To: design
Subject: kick-off, hand-cranked bench ring roller

Small ironwork shops and school forges ask our dealers for a way to curl cold bar into hoops and closed rings without a fire or mains power. We want a hand-cranked ring roller for them, 3,000 a year.

**The work**
- Mild steel (yield 235 MPa): flat up to 25 x 5 mm, bent the easy way, and 6 mm round.
- From straight bar down to rings of 90 mm inside diameter.
- A closed ring must come off without dismantling anything.

**The user**
- At most 100 N at the hand on the largest flat, even when it is taken to the smallest ring in one pass.
- A 200 N pull on the crank must do no damage.
- The bend is set by hand without tools, and the setting holds while the bar is rolled.
- Away from the rolls, no driven nip within reach of fingers.

**The place**
- It stands at a bench edge on two M8 or M10 bolts. Its foot fits in 90 x 170 mm.
- The crank may swing past the edge, but must stay within 300 mm of its axis, as benches stand close together.
- At most 7.5 kg, because it is put away after class.
- Scale and grit fall on it all day. It must be regreased without being taken apart.
- Life: one million crank turns on rated bar.

**Money**
Works cost of 95 dollars at most, packed.

**Means**
We have the usual machine-builder's shop: turning, milling, grinding, gear cutting, sheet and plate cutting, presses, welding and painting. Regular suppliers cover forgings, iron and aluminium castings, plastic and rubber mouldings, extrusions, springs, heat treatment, plating, bearings and fasteners.

## Design

## What a 25 x 5 bar asks

A full plastic bend takes 235 x 25 x 5² / 4 = 36.7 N m. Three rolls give it: one inside the ring, two outside. All three overhang the frame, so a closed ring slides off.

With the outer rolls 45 and 41 mm from the inner one, and 32 mm rolls, a straight bar touches them √(45² - 37²) = 25.6 mm and √(41² - 37²) = 17.7 mm to either side. That makes 1.4 and 2.1 kN, and 3.5 kN on the inner roll. As the bar curls I estimate 1.7, 2.45 and 4.1 kN, and design for those.

Feeding the bar into a 90 mm ring (47.5 mm mean radius) takes 36.7 / 0.0475 = 770 N along the bar. Through the inner roll alone that needs a grip of 770 / 4100 = 0.19, and smooth steel gives about 0.17. Through two driven rolls it needs 0.13, before the idle roll's drag. So two rolls are driven, with finely knurled bands.

## Which roll moves, and how large it is

| Choice | Option | At the brief's limits | Result |
|---|---|---|---|
| Setting | press the inner roll down between two driven outer rolls | outer rolls turn the same way, so a third gear, plus guides for a sliding bearing | loses on cost |
| | swing one outer roll about the inner roll's shaft | two gears at fixed centres; the guide is a bore | **chosen** |
| Roll diameter | 24 mm | 1 mm of wall under a 2 mm rod groove on an 18 mm bore | too thin |
| | 50 mm | 8.1 kg with the larger gears; 120 N at the hand | fails both |
| | 32 mm | 5 mm of wall, 1.9 mm over a driven roll's keyway; 92 N | **chosen** |
| Bushes | greased bronze, friction 0.12 | 126 N | fails |
| | PTFE-lined, 0.06 | 92 N | **chosen** |
| Crank | 200 mm | 115 N | fails |
| | 320 mm | sweeps 327.5 mm | fails |
| | 250 mm | 92 N, sweeps 257.5 mm | **chosen** |

The hand force is 36.7 x 16 / 47.5 = 12.4 N m for the bend, plus 8.4 N m in the bushes (an estimated 140 N m of load times radius, x 0.06) and 2.2 N m in the idle roll's greased steel bore (2450 N x 9 mm x 0.1), over 250 mm.

Each roll has a 25 mm band, a 36 mm guide collar behind it, and a groove with 40° flanks. Rod wedges there, which raises its grip by 1 / sin 40° = 1.56. The collar is 9.5 mm long, so the bar runs 44 mm from the middle of the frame and passes the front screw heads, which reach 43 mm.

## Two gears behind the frame

Module 2.5 with 18 teeth puts the driven shafts 45 mm apart and turns them opposite ways at equal speed, which pushes both faces of the bar the same way. The gears sit behind the rear plate under a drawn cover, clear of falling scale and of fingers.

## A frame that comes apart

The shafts run in two 8 mm plates, 50 mm apart. The adjuster's cross shaft is 66 mm long over its journals and has to be trapped in that gap, so a one-piece casting or weldment will not do. The plates are screwed to a foot block below and a spacer above. The spacer's 14 mm pilots and the plates' feet, standing on the base, line up the bores. Laser-cut plate also serves the cost aim.

Over the plates the frame measures 66 mm. Bench bolts beside them, with 20 mm washers, would need 106 mm of foot. They go at the ends instead, 128 mm apart, and the base stays at 80 x 150 mm.

## Setting the bend and keeping it

A ductile-iron carrier swings on the upper shaft and holds the adjusting shaft, on which the idle roll turns. A Tr12 x 3 screw passes through that shaft, which is its own nut; this saves a part. The screw's foot stands in the cross shaft. Both shafts rock, so the screw leans freely in the carrier's slot.

A 5 mm bar lies straight with the nut 37.6 mm from the cross shaft, and a 90 mm ring needs 61.5 mm. The stops are at 35.5 and 85.5 mm, which leaves room to overbend for spring-back.

The lead angle is 5.2°, so I count the friction of the screw's thrust land as well. Together they hold at any friction above 0.045; greased steel has about 0.1.

## Pieces

| Piece | Material | Process | What it asks |
|---|---|---|---|
| Base, two plates | S235, 8 mm | laser cut, drilled, powder coated | one thickness; plate seats cut small, then bored in one set-up |
| Foot block | S235 | sawn, drilled, tapped | stock section |
| Carrier | ductile iron | cast, machined | both bores in one set-up |
| Upper, lower, adjusting shafts | 42CrMo4 | turned, drilled; keyseats milled in the driven two | standard circlip grooves |
| Rolls | 42CrMo4, hardened | turned, bore ground; driven ones broached | grinding stock |
| Gears | C45 | turned, broached, hobbed | free run-out |
| Cross shaft, lead screw | C45 | turned, milled or drilled | thread run-out |
| Spacer, knob hub | 11SMnPb30 | turned, tapped | stock drill sizes |
| Knob | phenolic | moulded over its hub | 3° draft, cored from below |
| Gear cover | DC01, 1 mm | drawn, pierced, chromed | 3 mm edge radius |
| Crank sleeve, handle | S235, S355 | turned; bent; welded together | 22 mm bend radius |

Bushes, keys, circlips, pins, screws and cover posts are bought.

## Order of assembly

1. Screw the foot block to the base, then fit the bushed rear plate and the spacer.
2. Build carrier, adjusting shaft, lead screw and cross shaft as one unit. The screw enters its nut from below, because of its collar. Put in the unit and the lower shaft.
3. Add the front plate and upper shaft. Tighten the front screws with both plates standing on the base.
4. Fit the cover posts, keys, gears, rolls and circlips.
5. Fit the cover, the knob and last the crank, which is pinned on.

## Against the brief

| Target | Verdict |
|---|---|
| 25 x 5 flat, 6 mm rod | met: 25 mm band (the outer 1 mm is chamfer); rod sits on the groove's flanks |
| Straight to 90 mm ring | met by geometry, with 24 mm of screw left for 5 mm flat and 12 mm for 6 mm rod, whose ring needs the nut at 73.1 mm |
| Closed ring comes off | met |
| 100 N at the hand | not shown: 92 N by sum, without gear losses or the slip of a driven roll (a 90 mm ring's outer face runs 50/45 as fast as its inner one); to be worked out, then tested |
| 200 N pull (50 N m) | to be tested; keys 108 MPa, gear teeth 102 MPa, crank pin about 180 MPa in shear |
| Set by hand | met only if greased: bending a standing bar takes an estimated 2.8 N m, or 4.1 dry, and a hand gives about 3.4; to pass dry, the 68 mm knob must grow by a fifth |
| Setting holds | met, at friction above 0.045 |
| No driven nip in reach | met: gears covered, with one 8 mm grease hole |
| Two M8 or M10 bolts, foot 90 x 170 mm | met: 10.5 mm holes, 80 x 150 mm |
| Crank within 300 mm | met: 257.5 mm |
| 7.5 kg | met: 6.5 kg |
| Regreased in place | met: three M8 x 1 ports, the cover's hole, and a brush for the screw; the bearings in which the adjusting and cross shafts rock have no port and are oiled from a can at their edges; three of the four frame bushes have none either and rely on their PTFE lining, which runs without grease |
| A million turns | to be tested |
| Scale and grit all day | not shown: only the gears are covered; the bushes and screw need seals or a guard, or a wear test in grit |
| 95 dollars | not costed; served by laser-cut plates, the nut cut into its shaft, and like gears and driven rolls |

Weak spots that remain:
- **Upper shaft.** The edge of its grease outlet sees an estimated 280 MPa against a fatigue limit near 320. This stays open until the roll loads are measured; if they run more than a seventh higher, the shaft must be thicker.
- **Grease ports.** They are open, so they must be wiped before greasing until nipples are fitted, which aren't in the model yet.
- **Cover.** The crank sits in front of it, so its pin must be driven out before the cover comes off.
- **Straight ends.** Roughly the last 18 mm at one end of the bar and 26 mm at the other, from the inner roll to an outer one, stay straight and have to be trimmed. Whether that waste will do is still to be asked of the buyer.

design.py (build123d, millimetres) builds the pieces and their assembly, and ends with product, the parts list, where each made piece names the folder of its shop programs.

FILE: design.py
"""Hand-cranked three-roll ring roller for flat bar to 25 x 5 and rod to 6.5."""
from math import acos, atan2, cos, degrees, pi, radians, sin, tan

from build123d import *


def polar(radius, angle):
    return Vector(radius * cos(radians(angle)), radius * sin(radians(angle)))


def core(d, pitch):
    """The tap drill."""
    return round(d - pitch, 1)


# Base and foot block
BASE_W, BASE_L, BASE_T, BASE_R = 80, 150, 8, 8
BENCH_HOLE, BENCH_PITCH = 10.5, 128  # for two M8 or M10 bolts with ISO 7089 washers
BLOCK_L, BLOCK_H, BLOCK_CHAMFER = 102, 16, 1
BASE_SCREW, BASE_HOLE, BASE_SINK, BASE_PITCH = 8, 9, 18, 44  # ISO 10642 M8 from below

# Axes and plates, as (y, z) seen from the rolls
PLATE_W, PLATE_T, GAP = 110, 8, 50
MODULE, TEETH, GEAR_W, BACKLASH = 2.5, 18, 28, 0.2
LOWER_ANGLE, ARM, ARM_ANGLE, NOTCH_ANGLE = -115, 41, -28, -59.5
LEAN, REACH = 30, 56  # the lead screw's lean, and its length from cross shaft to nut
UPPER = Vector(1.5, 108)
LOWER = UPPER + polar(MODULE * TEETH, LOWER_ANGLE)
IDLER = UPPER + polar(ARM, ARM_ANGLE)
CROSS = IDLER - polar(REACH, 90 - LEAN)
TIE, FOOT_Y, FOOT_Z = Vector(-45, 96), 40, 16.5
FRAME_SCREWS = [Vector(-FOOT_Y, FOOT_Z), Vector(FOOT_Y, FOOT_Z), TIE]
FRAME_SCREW, FRAME_PITCH, FRAME_HOLE = 10, 1.5, 10.5  # ISO 4762 M10 through the front plate
REAR_SCREW, REAR_PITCH, REAR_HOLE = 8, 1.25, 8.5  # ISO 7380 M8 through the rear plate
FRAME_SCREW_L, TAPPED, TAP_DRILLED = 20, 15, 19  # into foot block and spacer
TOP_R, SHOULDER_Z, TOE_Z, KNEE_ANGLE, CORNER_R = 29.5, 102, 21, -50, 3
SPACER_D = 19
PILOT_D, PILOT_L, PILOT_PLAY, PILOT_SEAT = 14, 3, 0.03, 3.5  # the spacer's pilots and the feet on the base line up the plates

# Shafts, bushes, keys and circlips
BORE, PLAY, FLOAT, END_FLOAT = 18, 0.05, 0.2, 0.5
BUSH_D, BUSH_GRIP, FLANGE_D, FLANGE_T, PIVOT_BUSH_L = 20, 0.04, 26, 1, 15  # ISO 3547 self-lubricating bushes in H7 seats
BARREL_D, BARREL_L, NOSE, CHAMFER = 28, 48, 3, 0.5  # the barrel stays clear of the plates: roll and gear thrust on the bushes' flanges
KEY_W, KEY_L, KEY_EDGE, KEYSEAT, KEYWAY, KEYWAY_R = 6, 25, 0.3, 3.5, 11.8, 0.5  # DIN 6885 A 6 x 6 x 25
CLIP_D, CLIP_T, CLIP_GROOVE, CLIP_TURN = 17, 1.2, 1.3, 80  # DIN 471 for an 18 mm shaft
PORT, PORT_PITCH, PORT_DEPTH = 8, 1, 7  # M8 x 1 takes a grease gun's cone, or a DIN 71412 nipple
DUCT, DUCT_OUT, PIVOT_GREASE = PORT - PORT_PITCH, 2.5, 0

# Rolls
ROLL_D, ROLL_L, COLLAR_D, COLLAR_L, ROLL_EDGE = 32, 34.5, 36, 9.5, 1  # 25 mm of band for flat bar
GROOVE_R, GROOVE_FLANK, GROOVE_DEPTH, GROOVE_AT = 2.5, 40, 2, 16.5  # rod to 6.5 wedges between the flanks

# Adjuster
HEEL_R, TOE_R, SLOT_W, SLOT_FROM = 18, 20.5, 12.5, 15.5
NUT_D, NUT_BACK = 22, -10  # the adjusting shaft inside the carrier, and its thrust shoulder
RECESS_D, RECESS_L = 28, 3.5  # in the carrier, for that shaft's rear circlip
CROSS_D, CROSS_L, JOURNAL_D, PAD_AT, PAD_L = 22, 49, 16, 7.5, 22
THRUST_D, THRUST_L = 12, 1  # the screw bears on the pad with a narrow land, so that it turns lightly
STOP_D, STOP_TO = 20, 15  # its collar stops the carrier where a 5 mm bar passes straight
SCREW_D, PITCH, PITCH_D, ROOT_D, FLANK = 12, 3, 10.5, 8.5, 15  # Tr12 x 3
SPIGOT_D, THREAD_FROM, THREAD_TO = 8, 22, 106
SPIGOT_PLAY, TIP, NECK_D, NECK_W, TIP_PIN, TIP_PIN_AT = 0.15, 5, 5.5, 3.6, 3, 4.5
SPIGOT_L, DOG_D, DOG_L, DOG_HOLE, DOG_AT = 14, 4, 3, 4.3, 1  # the set screw's dog point stands in a hole
HUB_D, HUB_L, SET_SCREW, SET_SCREW_L, SET_AT, SET_ANGLE = 20, 16, 6, 14, 6.5, 25
STUB_D, STUB_L, STUB_NECK, HUB_BORE_L = 16, 13, 13, 16  # moulded in
KNOB_D, KNOB_H, DOME, BOSS_D, BOSS_H, DRAFT = 68, 15.5, 4.5, 34, 4, 3
LOBES, SCALLOP_R, SCALLOP_DEPTH, LOBE_R, KNOB_EDGE = 8, 11, 4.5, 4, 3
POCKET_D, POCKET_H = 50, 10

# Gear cover and crank
COVER_H, COVER_T, COVER_EDGE, PAINT = 41, 1, 3, 0.1  # the rim seats on the rear plate's paint
COVER_SCREW, COVER_PITCH, COVER_HOLE, COVER_SCREW_AT, COVER_BORE, WASHER_T = 5, 0.8, 6, 21, 20, 1
POST_AF, POST_L, POST_STUD, POST_TAPPED = 8, COVER_H - COVER_T, 7, 12  # standoffs screwed into the rear plate
GREASE_HOLE, GREASE_AT = 8, (-15, 16)  # in the far wall, facing the upper gear's teeth
SLEEVE_D, SLEEVE_L, SLEEVE_EDGE = 32, 53, 1.5
END_D, END_L, CRANK_PIN, CRANK_PIN_AT, CRANK_PIN_ANGLE = 16, 22, 6, 11, 65
ROD_D, CRANK, GRIP, BEND_R, HANDLE_AT, CRANK_ANGLE = 15, 250, 115, 22, 38, -13.5
SLEEVE_BORE_L = END_L + 2
SOCKET_D, SOCKET_PAST = 15.25, 6  # the rod ends past the sleeve's axis

# Places along the shafts
INSIDE = GAP / 2
OUTSIDE = INSIDE + PLATE_T
SEAT = OUTSIDE + FLANGE_T + END_FLOAT  # rolls begin here, and gears as far behind the middle
ROLL_END, GEAR_END = SEAT + ROLL_L, -SEAT - GEAR_W
FRONT_END, REAR_END = ROLL_END + NOSE, GEAR_END - NOSE
KEYS_AT = [SEAT + ROLL_L / 2, -SEAT - GEAR_W / 2]
COVER_BACK = -OUTSIDE - COVER_H
SLEEVE_AT = COVER_BACK - 2
CRANK_END = SLEEVE_AT - END_L
BETWEEN = GAP - 2 * FLOAT  # the length of what turns between the plates
RECESS_AT = RECESS_L - BETWEEN / 2
TAIL_CLIP = RECESS_AT - FLOAT / 2 - CLIP_GROOVE
TAIL_END = CHAMFER - INSIDE
BUSH_MIDDLE = INSIDE + PLATE_T / 2
MESH = (UPPER + LOWER) / 2
COVER_SCREWS = [MESH + polar(side * COVER_SCREW_AT, LOWER_ANGLE + 90) for side in (-1, 1)]
THREAD_START = THREAD_FROM - 2 * PITCH
GROOVE_CENTRE = ROLL_D / 2 - GROOVE_DEPTH + GROOVE_R  # of the groove's round bottom
NOTCH_R = ARM - TOP_R
UP, DOWN = (Align.CENTER, Align.CENTER, Align.MIN), (Align.CENTER, Align.CENTER, Align.MAX)


def make_base():
    with BuildPart() as base:
        with BuildSketch():
            RectangleRounded(BASE_W, BASE_L, BASE_R)
        extrude(amount=BASE_T)
        with GridLocations(0, BENCH_PITCH, 1, 2):
            Hole(BENCH_HOLE / 2)
        with Locations(Plane.XY.reverse()), GridLocations(0, BASE_PITCH, 1, 2):
            CounterSinkHole(BASE_HOLE / 2, BASE_SINK / 2, counter_sink_angle=90)
    return base.part


def screw_holes(front, rear, pilot=0):
    """Blind tapped holes for a front and a rear frame screw, at those faces and through any pilots on them."""
    with BuildPart() as holes:
        for face, d, pitch in ((front, FRAME_SCREW, FRAME_PITCH), (rear, REAR_SCREW, REAR_PITCH)):
            with Locations(face.offset(pilot)):
                Cylinder(d / 2, pilot + TAPPED, align=DOWN)
                Cylinder(core(d, pitch) / 2, pilot + TAP_DRILLED, align=DOWN)
    return holes.solids()


def make_foot_block():
    with BuildPart() as block:
        Box(GAP, BLOCK_L, BLOCK_H, align=UP)
        chamfer(block.edges().filter_by(Axis.X).group_by(Axis.Z)[-1], BLOCK_CHAMFER)
        with GridLocations(0, BASE_PITCH, 1, 2):
            Hole(BASE_SCREW / 2)
        with Locations((0, -FOOT_Y, FOOT_Z - BASE_T), (0, FOOT_Y, FOOT_Z - BASE_T)):
            add(screw_holes(Plane.YZ.offset(INSIDE), Plane.ZY.offset(INSIDE)), mode=Mode.SUBTRACT)
    return block.part


def plate_outline(notched):
    """An upright edge, a slope up to the round top, and a slope down to the toe."""
    shoulder, toe, notch = Vector(-PLATE_W / 2, SHOULDER_Z), Vector(PLATE_W / 2, TOE_Z), UPPER + polar(ARM, NOTCH_ANGLE)
    away, knee = shoulder - UPPER, notch + polar(NOTCH_R, KNEE_ANGLE)
    top_from = UPPER + polar(TOP_R, degrees(atan2(away.Y, away.X) - acos(TOP_R / away.length)))
    top_to = UPPER + polar(TOP_R, NOTCH_ANGLE if notched else LOWER_ANGLE + 90)
    with BuildSketch() as outline:
        with BuildLine():
            Polyline(top_from, shoulder, (shoulder.X, BASE_T), (toe.X, BASE_T), toe, knee)
            if notched:  # the adjusting shaft sinks into the notch
                ThreePointArc(knee, notch - (NOTCH_R, 0), top_to)
            else:  # the rear plate closes the gear cover
                Polyline(knee, top_to + polar(MODULE * TEETH / 2, LOWER_ANGLE), top_to)
            ThreePointArc(top_to, UPPER + (0, TOP_R), top_from)
        make_face()
        corners = [shoulder, toe, knee] + ([] if notched else [top_to + polar(MODULE * TEETH / 2, LOWER_ANGLE)])
        fillet([outline.vertices().sort_by_distance(corner)[0] for corner in corners], CORNER_R)
    return outline.sketch


def plate(notched, inner_face, holes):
    with BuildPart() as part:
        extrude(plate_outline(notched), PLATE_T, dir=(0, 0, 1))
        for diameter, places in [(BUSH_D, [UPPER, LOWER]), (JOURNAL_D, [CROSS]), *holes]:
            with Locations(*places):
                Hole(diameter / 2)
        with Locations((TIE.X, TIE.Y, inner_face)):
            Cylinder(PILOT_D / 2, 2 * PILOT_SEAT, mode=Mode.SUBTRACT)
    return part.part


def make_front_plate():
    return plate(True, 0, [(FRAME_HOLE, FRAME_SCREWS)])


def make_rear_plate():
    return plate(False, PLATE_T, [(REAR_HOLE, FRAME_SCREWS), (COVER_SCREW, COVER_SCREWS)])


def make_spacer():
    with BuildPart() as spacer:
        add(stepped((PILOT_D - PILOT_PLAY, -PILOT_L, GAP + PILOT_L), (SPACER_D, 0, GAP)))
        chamfer(spacer.edges().filter_by(GeomType.CIRCLE).group_by(SortBy.RADIUS)[-1], CHAMFER)
        add(screw_holes(Plane.XY.offset(GAP), Plane.YX, PILOT_L), mode=Mode.SUBTRACT)
    return spacer.part


def stepped(*steps):
    """Turned lengths (diameter, from, to) with chamfered ends."""
    with BuildPart() as part:
        for diameter, start, end in steps:
            with Locations((0, 0, start)):
                Cylinder(diameter / 2, end - start, align=UP)
        rims = part.edges().filter_by(GeomType.CIRCLE).sort_by(Axis.Z)
        chamfer([rims[0], rims[-1]], CHAMFER)
    return part.part


def roll_shaft(steps, grooves, keyseats, outlet):
    with BuildPart() as shaft:
        add(stepped(*steps))
        with BuildSketch(*[Plane.XY.offset(z) for z in grooves]):
            Circle(BORE / 2)
            Circle(CLIP_D / 2, mode=Mode.SUBTRACT)
        extrude(amount=CLIP_GROOVE, mode=Mode.SUBTRACT)
        for z in keyseats:
            with BuildSketch(Plane.YZ.offset(BORE / 2 - KEYSEAT)), Locations((0, z)):
                SlotOverall(KEY_L, KEY_W, rotation=90)
            extrude(amount=KEYSEAT, mode=Mode.SUBTRACT)
        with Locations((0, 0, FRONT_END)):
            Hole(PORT / 2, PORT_DEPTH)
            Hole(DUCT / 2, FRONT_END - outlet + DUCT_OUT)
        with Locations(Plane.YZ.offset(BORE / 2)), Locations((0, outlet)):
            Hole(DUCT_OUT / 2, BORE / 2)
    return shaft.part


def make_upper_shaft():
    steps = [(END_D - PLAY, CRANK_END, REAR_END), (BORE - PLAY, REAR_END, FRONT_END)]
    with BuildPart() as shaft:
        add(roll_shaft(steps, [ROLL_END, GEAR_END - CLIP_GROOVE], KEYS_AT, PIVOT_GREASE))
        chamfer(shaft.edges().filter_by_position(Axis.Z, REAR_END, REAR_END).sort_by(SortBy.RADIUS)[-1], CHAMFER)  # leads into the bushes
        with Locations(Rot(0, 0, CRANK_PIN_ANGLE) * Plane.YZ.location), Locations((0, SLEEVE_AT - CRANK_PIN_AT)):
            Hole(CRANK_PIN / 2)
    return shaft.part


def make_lower_shaft():
    steps = [(BORE - PLAY, REAR_END, FRONT_END), (BARREL_D, -BARREL_L / 2, BARREL_L / 2)]
    return roll_shaft(steps, [ROLL_END, GEAR_END - CLIP_GROOVE], KEYS_AT, BUSH_MIDDLE)


def make_adjusting_shaft():
    """The idle roll's axle, tapped Tr12 x 3 across as the lead screw's nut."""
    steps = [(BORE - PLAY, TAIL_END, FRONT_END), (NUT_D - PLAY, NUT_BACK, SEAT - FLOAT)]
    with BuildPart() as shaft:
        add(roll_shaft(steps, [ROLL_END, TAIL_CLIP], [], KEYS_AT[0]))
        with Locations(Plane.YZ):
            Hole(SCREW_D / 2)
    return shaft.part


def make_cross_shaft():
    # Rocks in the plates and seats the lead screw's tip
    with BuildPart() as shaft:
        add(stepped((JOURNAL_D - PLAY, -OUTSIDE, OUTSIDE), (CROSS_D, -CROSS_L / 2, CROSS_L / 2)))
        with Locations(Plane.YZ.offset(PAD_AT)):
            Box(CROSS_D, PAD_L, CROSS_D, align=UP, mode=Mode.SUBTRACT)
            Hole(SPIGOT_D / 2)
        with Locations(Plane.XZ), Locations((0, TIP_PIN_AT)):
            Hole(TIP_PIN / 2)
    return shaft.part


def make_idle_roll():
    with BuildPart() as roll:
        Cylinder(COLLAR_D / 2, COLLAR_L, align=UP)
        chamfer(roll.edges().filter_by(GeomType.CIRCLE), CHAMFER)
        Cylinder(ROLL_D / 2, ROLL_L, align=UP)
        chamfer(roll.edges().sort_by(Axis.Z)[-1], ROLL_EDGE)
        with BuildSketch(Plane.XZ) as groove:
            apex = Vector(GROOVE_CENTRE - GROOVE_R / sin(radians(GROOVE_FLANK)), GROOVE_AT)
            Polygon(apex, *[apex + polar(3 * GROOVE_R, side * GROOVE_FLANK) for side in (-1, 1)], align=None)
            fillet(groove.vertices().sort_by(Axis.X)[0], GROOVE_R)
        revolve(mode=Mode.SUBTRACT)
        Hole(BORE / 2)
    return roll.part


def keyway(length):
    with BuildPart() as way:
        with BuildSketch(), Locations((KEYWAY / 2, 0)):
            RectangleRounded(KEYWAY, KEY_W, KEYWAY_R)
        extrude(amount=length)
    return way.part


def make_driven_roll():
    # The bands on both sides of the groove grip the bar with a fine knurl
    with BuildPart() as roll:
        add(make_idle_roll())
        add(keyway(ROLL_L), mode=Mode.SUBTRACT)
    return roll.part


def make_gear():
    # 20 degree involute spur gear
    pitch, pressure = MODULE * TEETH / 2, radians(20)
    base, tip, root = pitch * cos(pressure), pitch + MODULE, pitch - 1.25 * MODULE

    def half_tooth(r):
        roll = acos(base / r)
        return degrees((pi * MODULE - BACKLASH) / 4 / pitch + tan(pressure) - pressure - tan(roll) + roll)

    radii = [base + (tip - base) * (k / 5) ** 2 for k in range(6)]
    with BuildPart() as gear:
        with BuildSketch():
            with BuildLine(mode=Mode.PRIVATE) as tooth:
                for side in (-1, 1):
                    Spline([polar(r, side * half_tooth(r)) for r in radii])
                    Line((0, 0), polar(base, side * half_tooth(base)))
                ThreePointArc(polar(tip, -half_tooth(tip)), (tip, 0), polar(tip, half_tooth(tip)))
            Circle(root)
            with PolarLocations(0, TEETH):
                add(Face(tooth.wire()))
            Circle(BORE / 2, mode=Mode.SUBTRACT)
        extrude(amount=GEAR_W, dir=(0, 0, 1))
        add(keyway(GEAR_W), mode=Mode.SUBTRACT)
    return gear.part


def carrier_outline():
    flank = degrees(acos((HEEL_R - TOE_R) / ARM))
    with BuildSketch() as outline:
        with BuildLine():
            heel = ThreePointArc(polar(HEEL_R, flank), (-HEEL_R, 0), polar(HEEL_R, -flank))
            toe = ThreePointArc(polar(TOE_R, -flank) + (ARM, 0), (ARM + TOE_R, 0), polar(TOE_R, flank) + (ARM, 0))
            Line(heel @ 1, toe @ 0)
            Line(toe @ 1, heel @ 0)
        make_face()
    return outline.sketch


def make_carrier():
    with BuildPart() as carrier:
        extrude(carrier_outline(), BETWEEN / 2, both=True)
        Hole(BUSH_D / 2)
        with Locations((ARM, 0, BETWEEN / 2)):
            CounterBoreHole(BORE / 2, NUT_D / 2, BETWEEN / 2 - NUT_BACK + FLOAT / 2)
        with Locations((ARM, 0, RECESS_AT)):
            Cylinder(RECESS_D / 2, RECESS_L, align=DOWN, mode=Mode.SUBTRACT)
        with BuildSketch(Plane.XZ):  # the fork for the lead screw
            SlotCenterPoint((ARM + TOE_R, 0), (SLOT_FROM + SLOT_W / 2, 0), SLOT_W)
        extrude(amount=TOE_R + 1, both=True, mode=Mode.SUBTRACT)
    return carrier.part


def groove_width(r):
    """Of the trapezoidal thread's groove at radius r."""
    return PITCH / 2 + (2 * r - PITCH_D) * tan(radians(FLANK))


def thread_grooves():
    root, mouth = ROOT_D / 2, SCREW_D / 2 + 0.2
    with BuildPart() as turn:
        with BuildSketch(Plane.XZ):
            Polygon(*[(r, side * groove_width(r) / 2) for r, side in ((root, -1), (mouth, -1), (mouth, 1), (root, 1))], align=None)
        sweep(path=Edge.make_helix(PITCH, PITCH, root), is_frenet=True)
    return [Pos(0, 0, z) * turn.part for z in range(THREAD_START, THREAD_TO + PITCH, PITCH)]


def make_lead_screw():
    with BuildPart() as screw:
        with Locations((0, 0, THREAD_FROM)):
            Cylinder(SCREW_D / 2, THREAD_TO - THREAD_FROM, align=UP)
        chamfer(screw.edges().filter_by(GeomType.CIRCLE), ROLL_EDGE)
        add(thread_grooves(), mode=Mode.SUBTRACT)
        add(stepped((SPIGOT_D - SPIGOT_PLAY, -TIP, THREAD_TO + SPIGOT_L), (THRUST_D, PAD_AT, STOP_TO), (STOP_D, PAD_AT + THRUST_L, STOP_TO)))
        with BuildSketch():
            Circle(SPIGOT_D / 2)
            Circle(NECK_D / 2, mode=Mode.SUBTRACT)
        extrude(amount=NECK_W / 2, both=True, mode=Mode.SUBTRACT)
        with Locations(Plane.YZ.offset(SPIGOT_D / 2)), Locations((0, THREAD_TO + SET_AT)):
            Hole(DOG_HOLE / 2, SPIGOT_D / 2 - DOG_AT)
    return screw.part


def make_knob_hub():
    # Its stub is knurled and necked to key the moulding
    with BuildPart() as hub:
        add(stepped((HUB_D, -HUB_L, 0), (STUB_D, 0, STUB_L)))
        with BuildSketch():
            Circle(STUB_D / 2)
            Circle(STUB_NECK / 2, mode=Mode.SUBTRACT)
        extrude(amount=BOSS_H, mode=Mode.SUBTRACT)
        with Locations((0, 0, -HUB_L)):
            Hole(SPIGOT_D / 2, HUB_BORE_L)
        with Locations(Plane.YZ.offset(HUB_D / 2)), Locations((0, SET_AT - HUB_L)):
            Hole(SET_SCREW / 2, HUB_D / 2)
    return hub.part


def make_knob():
    with BuildPart() as knob:
        for rise in (0, KNOB_H + 2 * DOME):
            lean = rise * tan(radians(DRAFT))
            with BuildSketch(Plane.XY.offset(BOSS_H + rise)) as star:
                Circle(KNOB_D / 2 - lean)
                with PolarLocations(KNOB_D / 2 - SCALLOP_DEPTH + SCALLOP_R, LOBES):
                    Circle(SCALLOP_R + lean, mode=Mode.SUBTRACT)
                fillet(star.vertices(), LOBE_R)
        loft(ruled=True)
        dome_r = ((KNOB_D / 2) ** 2 + DOME**2) / (2 * DOME)
        with Locations((0, 0, BOSS_H + KNOB_H + DOME - dome_r)):
            Sphere(dome_r, rotation=(0, 90, 0), mode=Mode.INTERSECT)
        fillet(knob.faces().filter_by(GeomType.SPHERE)[0].edges(), KNOB_EDGE)
        with BuildSketch(Plane.XY.offset(BOSS_H)):
            Circle(POCKET_D / 2)
        extrude(amount=POCKET_H, taper=DRAFT, mode=Mode.SUBTRACT)
        with BuildSketch():
            Circle(BOSS_D / 2)
        extrude(amount=BOSS_H + POCKET_H, taper=-DRAFT)
        add(make_knob_hub(), mode=Mode.SUBTRACT)
    return knob.part


def cover_form(inset, height=COVER_H - PAINT):
    """The cover as a solid, made smaller by inset."""
    with BuildPart() as form:
        with BuildSketch(Plane.XY.offset(COVER_H - height)):
            SlotCenterToCenter(MODULE * TEETH, 2 * (TOP_R - inset))
        extrude(amount=height - inset)
        fillet(form.edges().group_by(Axis.Z)[-1], COVER_EDGE - inset)
    return form.part


def make_gear_cover():
    with BuildPart() as cover:
        add(cover_form(0))
        add(cover_form(COVER_T), mode=Mode.SUBTRACT)
        with Locations((-MODULE * TEETH / 2, 0)):
            Hole(COVER_BORE / 2)
        with GridLocations(0, 2 * COVER_SCREW_AT, 1, 2):
            Hole(COVER_HOLE / 2)
        with Locations(Plane.XZ.offset(TOP_R)), Locations(GREASE_AT):
            Hole(GREASE_HOLE / 2, 2 * COVER_T)
    return cover.part


def make_crank_sleeve():
    with BuildPart() as sleeve:
        Cylinder(SLEEVE_D / 2, SLEEVE_L, align=DOWN)
        chamfer(sleeve.edges().filter_by(GeomType.CIRCLE), SLEEVE_EDGE)
        Hole(END_D / 2, SLEEVE_BORE_L)
        with Locations(Rot(0, 0, CRANK_PIN_ANGLE) * Plane.YZ.location), Locations((0, -CRANK_PIN_AT)):
            Hole(CRANK_PIN / 2)
        with Locations(Plane.YZ.offset(SLEEVE_D / 2)), Locations((0, -HANDLE_AT)):
            Hole(SOCKET_D / 2, SLEEVE_D / 2 + SOCKET_PAST)
    return sleeve.part


def make_handle():
    with BuildPart() as handle:
        with BuildLine() as path:
            FilletPolyline((-SOCKET_PAST, 0, 0), (CRANK, 0, 0), (CRANK, 0, -GRIP), radius=BEND_R)
        with BuildSketch(Plane.YZ.offset(-SOCKET_PAST)):
            Circle(ROD_D / 2)
        sweep(path=path.wire())
        chamfer([face.edge() for face in handle.faces().filter_by(GeomType.PLANE)], ROLL_EDGE)
    return handle.part

# Standard parts
def socket_screw(d, length, head, key):
    with BuildPart() as screw:
        Cylinder(head / 2, d, align=UP)
        chamfer(screw.edges().sort_by(Axis.Z)[-1], d * 0.09)
        Cylinder(d / 2, length, align=DOWN)
        chamfer(screw.edges().sort_by(Axis.Z)[0], 0.6)
        with BuildSketch(Plane.XY.offset(d)):
            RegularPolygon(key / 2, 6, major_radius=False)
        extrude(amount=-0.55 * d, mode=Mode.SUBTRACT)
    return screw.part


def make_rear_screw():
    with BuildPart() as screw:
        with BuildSketch(Plane.XZ):
            with BuildLine():
                shank = Polyline((3.2, 4.4), (0, 4.4), (0, -FRAME_SCREW_L), (REAR_SCREW / 2, -FRAME_SCREW_L), (REAR_SCREW / 2, 0), (7, 0), (7, 0.8))
                RadiusArc(shank @ 1, shank @ 0, -7.7)
            make_face()
        revolve()
        with BuildSketch(Plane.XY.offset(4.4)):
            RegularPolygon(2.5, 6, major_radius=False)
        extrude(amount=-2.6, mode=Mode.SUBTRACT)
    return screw.part


def make_base_screw():
    with BuildPart() as screw:
        Cone(4, 8.96, 4.96, align=DOWN)
        Cylinder(4, 20, align=DOWN)
        with BuildSketch():
            RegularPolygon(2.5, 6, major_radius=False)
        extrude(amount=-3.5, mode=Mode.SUBTRACT)
    return screw.part


def make_set_screw():
    with BuildPart() as screw:
        Cylinder(SET_SCREW / 2, SET_SCREW_L - DOG_L, align=DOWN)
        Cylinder(DOG_D / 2, SET_SCREW_L, align=DOWN)
        with BuildSketch():
            RegularPolygon(1.5, 6, major_radius=False)
        extrude(amount=-3.9, mode=Mode.SUBTRACT)
    return screw.part


def plain_bush(length, flanged=False):
    with BuildPart() as bush:
        Cylinder((BUSH_D + BUSH_GRIP) / 2, length, align=DOWN)
        chamfer(bush.edges().sort_by(Axis.Z)[0], 0.4)
        if flanged:
            Cylinder(FLANGE_D / 2, FLANGE_T, align=UP)
        Hole(BORE / 2)
    return bush.part


def make_washer():
    with BuildPart() as washer:
        Cylinder(COVER_SCREW, WASHER_T, align=UP)
        Hole(2.65)
    return washer.part


def make_cover_post():
    with BuildPart() as post:
        with BuildSketch():
            RegularPolygon(POST_AF / 2, 6, major_radius=False)
        extrude(amount=POST_L)
        Cylinder(COVER_SCREW / 2, POST_STUD, align=DOWN)
        with Locations((0, 0, POST_L)):
            Hole(COVER_SCREW / 2, POST_TAPPED)
    return post.part


def make_key():
    with BuildPart() as key:
        with BuildSketch(Plane.YZ.offset(BORE / 2 - KEYSEAT)):
            SlotOverall(KEY_L, KEY_W, rotation=90)
        extrude(amount=KEY_W)
        chamfer(key.edges().group_by(Axis.X)[-1], KEY_EDGE)
    return key.part


def make_circlip():
    with BuildPart() as clip:
        with BuildSketch():
            with Locations((0.4, 0)):
                Circle(CLIP_D / 2 + 2)
            lugs = Locations(polar(CLIP_D / 2 + 1.8, 163), polar(CLIP_D / 2 + 1.8, -163))
            with lugs:
                Circle(2.1)
                Circle(1, mode=Mode.SUBTRACT)
            Circle(CLIP_D / 2, mode=Mode.SUBTRACT)
            with Locations((-CLIP_D / 2, 0)):
                Rectangle(CLIP_D / 2, 2, mode=Mode.SUBTRACT)
        extrude(amount=CLIP_T)
    return clip.part


def spring_pin(d, length):
    with BuildPart() as pin:
        with BuildSketch():
            Circle(d / 2)
            Circle(0.3 * d, mode=Mode.SUBTRACT)
            Rectangle(d, 0.1 * d, align=(Align.MIN, Align.CENTER), mode=Mode.SUBTRACT)
        extrude(amount=length / 2, both=True)
    return pin.part


def at(place, x, turn=0):
    """On an axis that crosses the plates at place, x along it."""
    return Plane.YZ.location * Location((place.X, place.Y, x), (0, 0, turn))


def point(place, x=0):
    return [x, place.X, place.Y]


if __name__ == "__main__":
    bush, pivot_bush = plain_bush(PLATE_T, flanged=True), plain_bush(PIVOT_BUSH_L)
    gear, driven_roll, key, circlip = make_gear(), make_driven_roll(), make_key(), make_circlip()
    frame_screw, cover_screw = socket_screw(FRAME_SCREW, FRAME_SCREW_L, 16, 8), socket_screw(COVER_SCREW, 10, 8.5, 4)
    back, across = Rot(180, 0, 0), Rot(0, 90, 0)
    lower_turn = 2 * LOWER_ANGLE + 180 - CRANK_ANGLE + 180 / TEETH  # a tooth faces a gap
    driven = [(UPPER, CRANK_ANGLE), (LOWER, lower_turn)]
    screw_place = Location(point(CROSS), (-LEAN, 0, 0)) * Rot(0, 0, SET_ANGLE)
    knob_place = screw_place * Pos(0, 0, THREAD_TO + HUB_L)
    assembly = Compound(children=[
        Location() * make_base(),  # Base-1
        Location((0, 0, BASE_T)) * make_foot_block(),  # Foot block-1
        *[Location((0, side * BASE_PITCH / 2, 0)) * back * make_base_screw() for side in (-1, 1)],  # Base screw
        at(Vector(), INSIDE) * make_front_plate(),  # Front plate-1
        at(Vector(), -OUTSIDE) * make_rear_plate(),  # Rear plate-1
        at(TIE, -INSIDE) * make_spacer(),  # Spacer-1
        *[at(place, OUTSIDE) * frame_screw for place in FRAME_SCREWS],  # Frame screw
        *[at(place, -OUTSIDE) * back * make_rear_screw() for place in FRAME_SCREWS],  # Rear screw
        *[at(place, OUTSIDE) * bush for place in (UPPER, LOWER)],  # Bush
        *[at(place, -OUTSIDE) * back * bush for place in (UPPER, LOWER)],  # Bush
        at(UPPER, 0, CRANK_ANGLE) * make_upper_shaft(),  # Upper shaft-1
        at(LOWER, 0, lower_turn) * make_lower_shaft(),  # Lower shaft-1
        *[at(place, x, turn) * key for x in KEYS_AT for place, turn in driven],  # Key
        *[at(place, SEAT, turn) * driven_roll for place, turn in driven],  # Driven roll
        *[at(place, GEAR_END, turn) * gear for place, turn in driven],  # Gear
        at(UPPER, 0, ARM_ANGLE) * make_carrier(),  # Carrier-1
        *[at(UPPER, 0) * end * Pos(0, 0, BETWEEN / 2) * pivot_bush for end in (Location(), back)],  # Pivot bush
        at(IDLER, 0, 90 - LEAN) * make_adjusting_shaft(),  # Adjusting shaft-1
        at(IDLER, SEAT) * make_idle_roll(),  # Idle roll-1
        *[at(place, ROLL_END, CLIP_TURN) * circlip for place in (UPPER, LOWER, IDLER)],  # Circlip
        *[at(place, GEAR_END - CLIP_T, CLIP_TURN) * circlip for place in (UPPER, LOWER)],  # Circlip
        at(IDLER, TAIL_CLIP + CLIP_GROOVE - CLIP_T, CLIP_TURN) * circlip,  # Circlip-6
        at(CROSS, 0, 90 - LEAN) * make_cross_shaft(),  # Cross shaft-1
        at(CROSS, TIP_PIN_AT, -LEAN) * across * Rot(0, 0, 180) * spring_pin(TIP_PIN, 20),  # Tip pin-1
        screw_place * make_lead_screw(),  # Lead screw-1
        knob_place * make_knob_hub(),  # Knob hub-1
        knob_place * make_knob(),  # Knob-1
        knob_place * Pos(DOG_AT + SET_SCREW_L, 0, SET_AT - HUB_L) * across * make_set_screw(),  # Set screw-1
        at(MESH, -OUTSIDE, LOWER_ANGLE) * back * make_gear_cover(),  # Gear cover-1
        *[at(place, -OUTSIDE, LOWER_ANGLE) * back * make_cover_post() for place in COVER_SCREWS],  # Cover post
        *[at(place, COVER_BACK) * back * make_washer() for place in COVER_SCREWS],  # Washer
        *[at(place, COVER_BACK - WASHER_T) * back * cover_screw for place in COVER_SCREWS],  # Cover screw
        at(UPPER, SLEEVE_AT, CRANK_ANGLE) * make_crank_sleeve(),  # Crank sleeve-1
        at(UPPER, SLEEVE_AT - CRANK_PIN_AT, CRANK_ANGLE + CRANK_PIN_ANGLE) * across * spring_pin(CRANK_PIN, SLEEVE_D),  # Crank pin-1
        at(UPPER, SLEEVE_AT - HANDLE_AT, CRANK_ANGLE) * make_handle(),  # Handle-1
    ])

    def made(folder, material, finish, **more):
        return {"folder": folder, "material": material, "finish": finish, **more}

    def hinge(name, on, moves, place, **more):
        return {"name": name, "type": "hinge", "on": on, "moves": moves, "at": point(place), "axis": right, **more}

    def put(copies, way, travel, **more):
        return {"put": copies, "from": way, "travel": travel, **more}

    right, left, above, below = [1, 0, 0], [-1, 0, 0], [0, 0, 1], [0, 0, -1]
    along, under, key_ways = point(polar(1, 90 - LEAN)), point(polar(-1, 90 - LEAN)), [point(polar(1, turn)) for _, turn in driven]
    lowest, highest = STOP_TO + TOE_R - REACH, THREAD_TO - TOE_R - REACH
    paint, black = "black paint", "blackened steel"
    product = {
        "name": "Hand-cranked three-roll ring roller",
        "yearly": 3000,
        "pieces": {
            "Base": made("base", "mild steel S235", paint),
            "Foot block": made("foot_block", "mild steel S235", paint),
            "Front plate": made("front_plate", "mild steel S235", paint),
            "Rear plate": made("rear_plate", "mild steel S235", paint),
            "Spacer": made("spacer", "free-cutting steel 11SMnPb30", black),
            "Upper shaft": made("upper_shaft", "alloy steel 42CrMo4", black),
            "Lower shaft": made("lower_shaft", "alloy steel 42CrMo4", black),
            "Adjusting shaft": made("adjusting_shaft", "alloy steel 42CrMo4", black,
                                    threads=[{"male": False, "d": SCREW_D, "pitch": PITCH, "from": [NUT_D / 2, 0, 0], "to": [-NUT_D / 2, 0, 0]}]),
            "Cross shaft": made("cross_shaft", "steel C45", black),
            "Driven roll": made("driven_roll", "alloy steel 42CrMo4", black),
            "Idle roll": made("idle_roll", "alloy steel 42CrMo4", black),
            "Gear": made("gear", "steel C45", black),
            "Carrier": made("carrier", "ductile iron", paint),
            "Lead screw": made("lead_screw", "steel C45", black,
                               threads=[{"male": True, "d": SCREW_D, "pitch": PITCH, "from": [0, 0, THREAD_TO], "to": [0, 0, THREAD_FROM]}]),
            "Knob hub": made("knob_hub", "free-cutting steel 11SMnPb30", "zinc steel"),
            "Knob": made("knob", "bakelite", "black plastic"),
            "Gear cover": made("gear_cover", "steel DC01", "chrome"),
            "Crank sleeve": made("crank_sleeve", "mild steel S235", black),
            "Handle": made("handle", "structural steel S355", black),
            "Frame screw": {"bought": "ISO4762 M10x20", "finish": black},
            "Rear screw": {"bought": "ISO7380 M8x20", "finish": black},
            "Base screw": {"bought": "ISO10642 M8x20", "finish": black},
            "Cover screw": {"bought": "ISO4762 M5x10", "finish": black},
            "Washer": {"bought": "ISO7089 M5", "finish": black},
            "Cover post": {"bought": "hex standoff M5x40, male-female", "material": "free-cutting steel 11SMnPb30", "finish": "zinc steel",
                           "threads": [{"male": True, "d": COVER_SCREW, "pitch": COVER_PITCH, "from": [0, 0, 0], "to": [0, 0, -POST_STUD]},
                                       {"male": False, "d": COVER_SCREW, "pitch": COVER_PITCH, "from": [0, 0, POST_L], "to": [0, 0, POST_L - POST_TAPPED]}]},
            "Set screw": {"bought": "dog-point set screw DIN 915 M6x14 with locking patch", "material": "alloy steel 42CrMo4", "finish": black,
                          "threads": [{"male": True, "d": SET_SCREW, "pitch": 1, "from": [0, 0, 0], "to": [0, 0, DOG_L - SET_SCREW_L]}]},
            "Bush": {"bought": "flanged bush ISO 3547 18x20x9, PTFE-lined bronze, self-lubricating", "material": "phosphor bronze", "finish": "bronze"},
            "Pivot bush": {"bought": "plain bush ISO 3547 18x20x15, PTFE-lined bronze, self-lubricating", "material": "phosphor bronze", "finish": "bronze"},
            "Key": {"bought": "parallel key DIN 6885 A 6x6x25", "material": "steel C45", "finish": "steel"},
            "Circlip": {"bought": "circlip DIN 471 18x1.2", "material": "spring steel", "finish": black, "flexible": True},
            "Tip pin": {"bought": "spring pin ISO 8752 3x20", "material": "spring steel", "finish": black},
            "Crank pin": {"bought": "spring pin ISO 8752 6x32", "material": "spring steel", "finish": black},
        },
        "bodies": {
            "frame": ["Base-1"],
            "upper": ["Upper shaft-1", "Key-1", "Key-3", "Driven roll-1", "Gear-1", "Circlip-1", "Circlip-4", "Crank sleeve-1", "Crank pin-1", "Handle-1"],
            "lower": ["Lower shaft-1", "Key-2", "Key-4", "Driven roll-2", "Gear-2", "Circlip-2", "Circlip-5"],
            "carrier": ["Carrier-1", "Pivot bush-1", "Pivot bush-2"],
            "seat": ["Cross shaft-1", "Tip pin-1"],
            "screw": ["Lead screw-1", "Knob hub-1", "Knob-1", "Set screw-1"],
            "nut": ["Adjusting shaft-1", "Circlip-3", "Circlip-6"],
            "idler": ["Idle roll-1"],
        },
        "joins": [
            ["Bush-1", "Front plate-1", "press"], ["Bush-2", "Front plate-1", "press"],
            ["Bush-3", "Rear plate-1", "press"], ["Bush-4", "Rear plate-1", "press"],
            ["Pivot bush-1", "Carrier-1", "press"], ["Pivot bush-2", "Carrier-1", "press"],
            # Circlips are opened with pliers and spring into their grooves
            ["Circlip-1", "Upper shaft-1", "snap"], ["Circlip-4", "Upper shaft-1", "snap"],
            ["Circlip-2", "Lower shaft-1", "snap"], ["Circlip-5", "Lower shaft-1", "snap"],
            ["Circlip-3", "Adjusting shaft-1", "snap"], ["Circlip-6", "Adjusting shaft-1", "snap"],
            ["Tip pin-1", "Cross shaft-1", "press"],
            ["Crank pin-1", "Crank sleeve-1", "press"], ["Crank pin-1", "Upper shaft-1", "press"],
            ["Knob-1", "Knob hub-1", "overmould"],
            ["Handle-1", "Crank sleeve-1", "weld"],  # MIG fillet
        ],
        "joints": [
            hinge("crank", "frame", "upper", UPPER, holds_by="hand"),  # let go, it swings down and hangs
            hinge("lower roll", "frame", "lower", LOWER),
            hinge("swing", "frame", "carrier", UPPER),
            hinge("rock", "frame", "seat", CROSS),
            hinge("tilt", "carrier", "nut", IDLER),
            {"name": "knob", "type": "screw", "on": "nut", "moves": "screw", "at": point(IDLER), "axis": under, "pitch": PITCH, "range": [lowest * 360 / PITCH, highest * 360 / PITCH]},
            hinge("idle roll", "nut", "idler", IDLER),
        ],
        # One bearing, the screw's tip in the cross shaft, given by its two lands
        "loops": [{"between": ["screw", "seat"], "at": point(CROSS + polar(land, 90 - LEAN)), "axis": along} for land in (1.5 - TIP, PAD_AT - 2)],
        "couples": [
            {"follows": "lower roll", "drive": "crank", "ratio": -1, "between": ["Gear-2", "Gear-1"]},
        ],
        "stops": [
            {"joint": "knob", "at": lowest * 360 / PITCH, "between": ["Carrier-1", "Lead screw-1"]},
            {"joint": "knob", "at": highest * 360 / PITCH, "between": ["Carrier-1", "Knob hub-1"]},
        ],
        "order": [
            {"put": ["Base-1"]},
            put(["Foot block-1"], above, 20),
            put(["Base screw-1", "Base screw-2"], below, 25),
            {"group": "rear", "steps": [{"put": ["Rear plate-1"]}, put(["Bush-3", "Bush-4"], left, 12)]},
            put(["@rear"], left, 20),
            put(["Spacer-1"], right, 20),
            put(["Rear screw-1", "Rear screw-2", "Rear screw-3"], left, 25),
            {"group": "adjuster", "steps": [
                {"put": ["Carrier-1"]},
                put(["Pivot bush-1"], right, 18),
                put(["Pivot bush-2"], left, 18),
                put(["Adjusting shaft-1"], right, 55),
                put(["Circlip-6"], left, 6),
                put(["Lead screw-1"], under, 90, lead=PITCH, at=point(CROSS)),  # thread and thrust land are greased
                put(["Cross shaft-1"], under, 20),
                put(["Tip pin-1"], point(polar(1, -LEAN)), 25),
            ]},
            put(["@adjuster"], right, 20),
            put(["Lower shaft-1"], right, 100),
            {"group": "front", "steps": [{"put": ["Front plate-1"]}, put(["Bush-1", "Bush-2"], right, 12)]},
            put(["@front"], right, 50),
            put(["Upper shaft-1"], right, 135),
            put(["Frame screw-1", "Frame screw-2", "Frame screw-3"], right, 25),  # tightened with both plates standing on the base
            put(["Cover post-1", "Cover post-2"], left, 10),
            put(["Key-1", "Key-3"], key_ways[0], 5),
            put(["Key-2", "Key-4"], key_ways[1], 5),
            put(["Gear-1"], left, 65),
            put(["Gear-2"], left, 35),
            put(["Circlip-4", "Circlip-5"], left, 36),
            put(["Driven roll-1", "Driven roll-2", "Idle roll-1"], right, 40),
            put(["Circlip-1", "Circlip-2", "Circlip-3"], right, 6),
            put(["Gear cover-1"], left, 70),
            put(["Washer-1", "Washer-2"], left, 5),
            put(["Cover screw-1", "Cover screw-2"], left, 12),
            {"group": "knob", "steps": [{"put": ["Knob hub-1"]}, put(["Knob-1"], along, 20)]},  # moulded round the hub, not pushed on
            put(["@knob"], along, 20),
            put(["Set screw-1"], (screw_place * Pos(1, 0, 0)).position - screw_place.position, 12),
            {"group": "crank", "steps": [{"put": ["Crank sleeve-1"]}, put(["Handle-1"], key_ways[0], 25)]},
            put(["@crank"], left, 25),
            put(["Crank pin-1"], point(polar(1, CRANK_ANGLE + CRANK_PIN_ANGLE)), 35),
        ],
        "show": [
            {"move": {"knob": -2160}, "seconds": 1.5},
            {"move": {"knob": 1080}, "seconds": 1.5},
            {"move": {"crank": 720, "idle roll": -720}, "seconds": 3, "steady": True},
        ],
        "carries": [  # bending 25 x 5 mild steel bar
            {"on": ["Driven roll-1"], "newtons": 4100, "way": point(polar(1, 110))},
            {"on": ["Driven roll-2"], "newtons": 1700, "way": point(polar(1, -95))},
            {"on": ["Idle roll-1"], "newtons": 2450, "way": point(polar(1, -50))},
        ],
        "spec": {
            "work": [
                {"drive": "knob", "by": "hand", "out": "swing", "travel": 70, "newtons": 40000},
                {"drive": "crank", "by": "arm", "out": "lower roll", "travel": 360, "newtons": 15000},
            ],
            "loads": [{"joint": "crank", "newton_metres": 60}, {"joint": "knob", "newton_metres": 6}],
            "grams": 6500,
            "mates": [["Upper shaft-1", "M8x1"], ["Lower shaft-1", "M8x1"], ["Adjusting shaft-1", "M8x1"]],  # the grease ports
        },
        "stands": False,
        "mounted": ["Base-1"],
        "edge": [-1, 0, BASE_W / 2 + 10],  # the crank swings past the bench's edge
    }
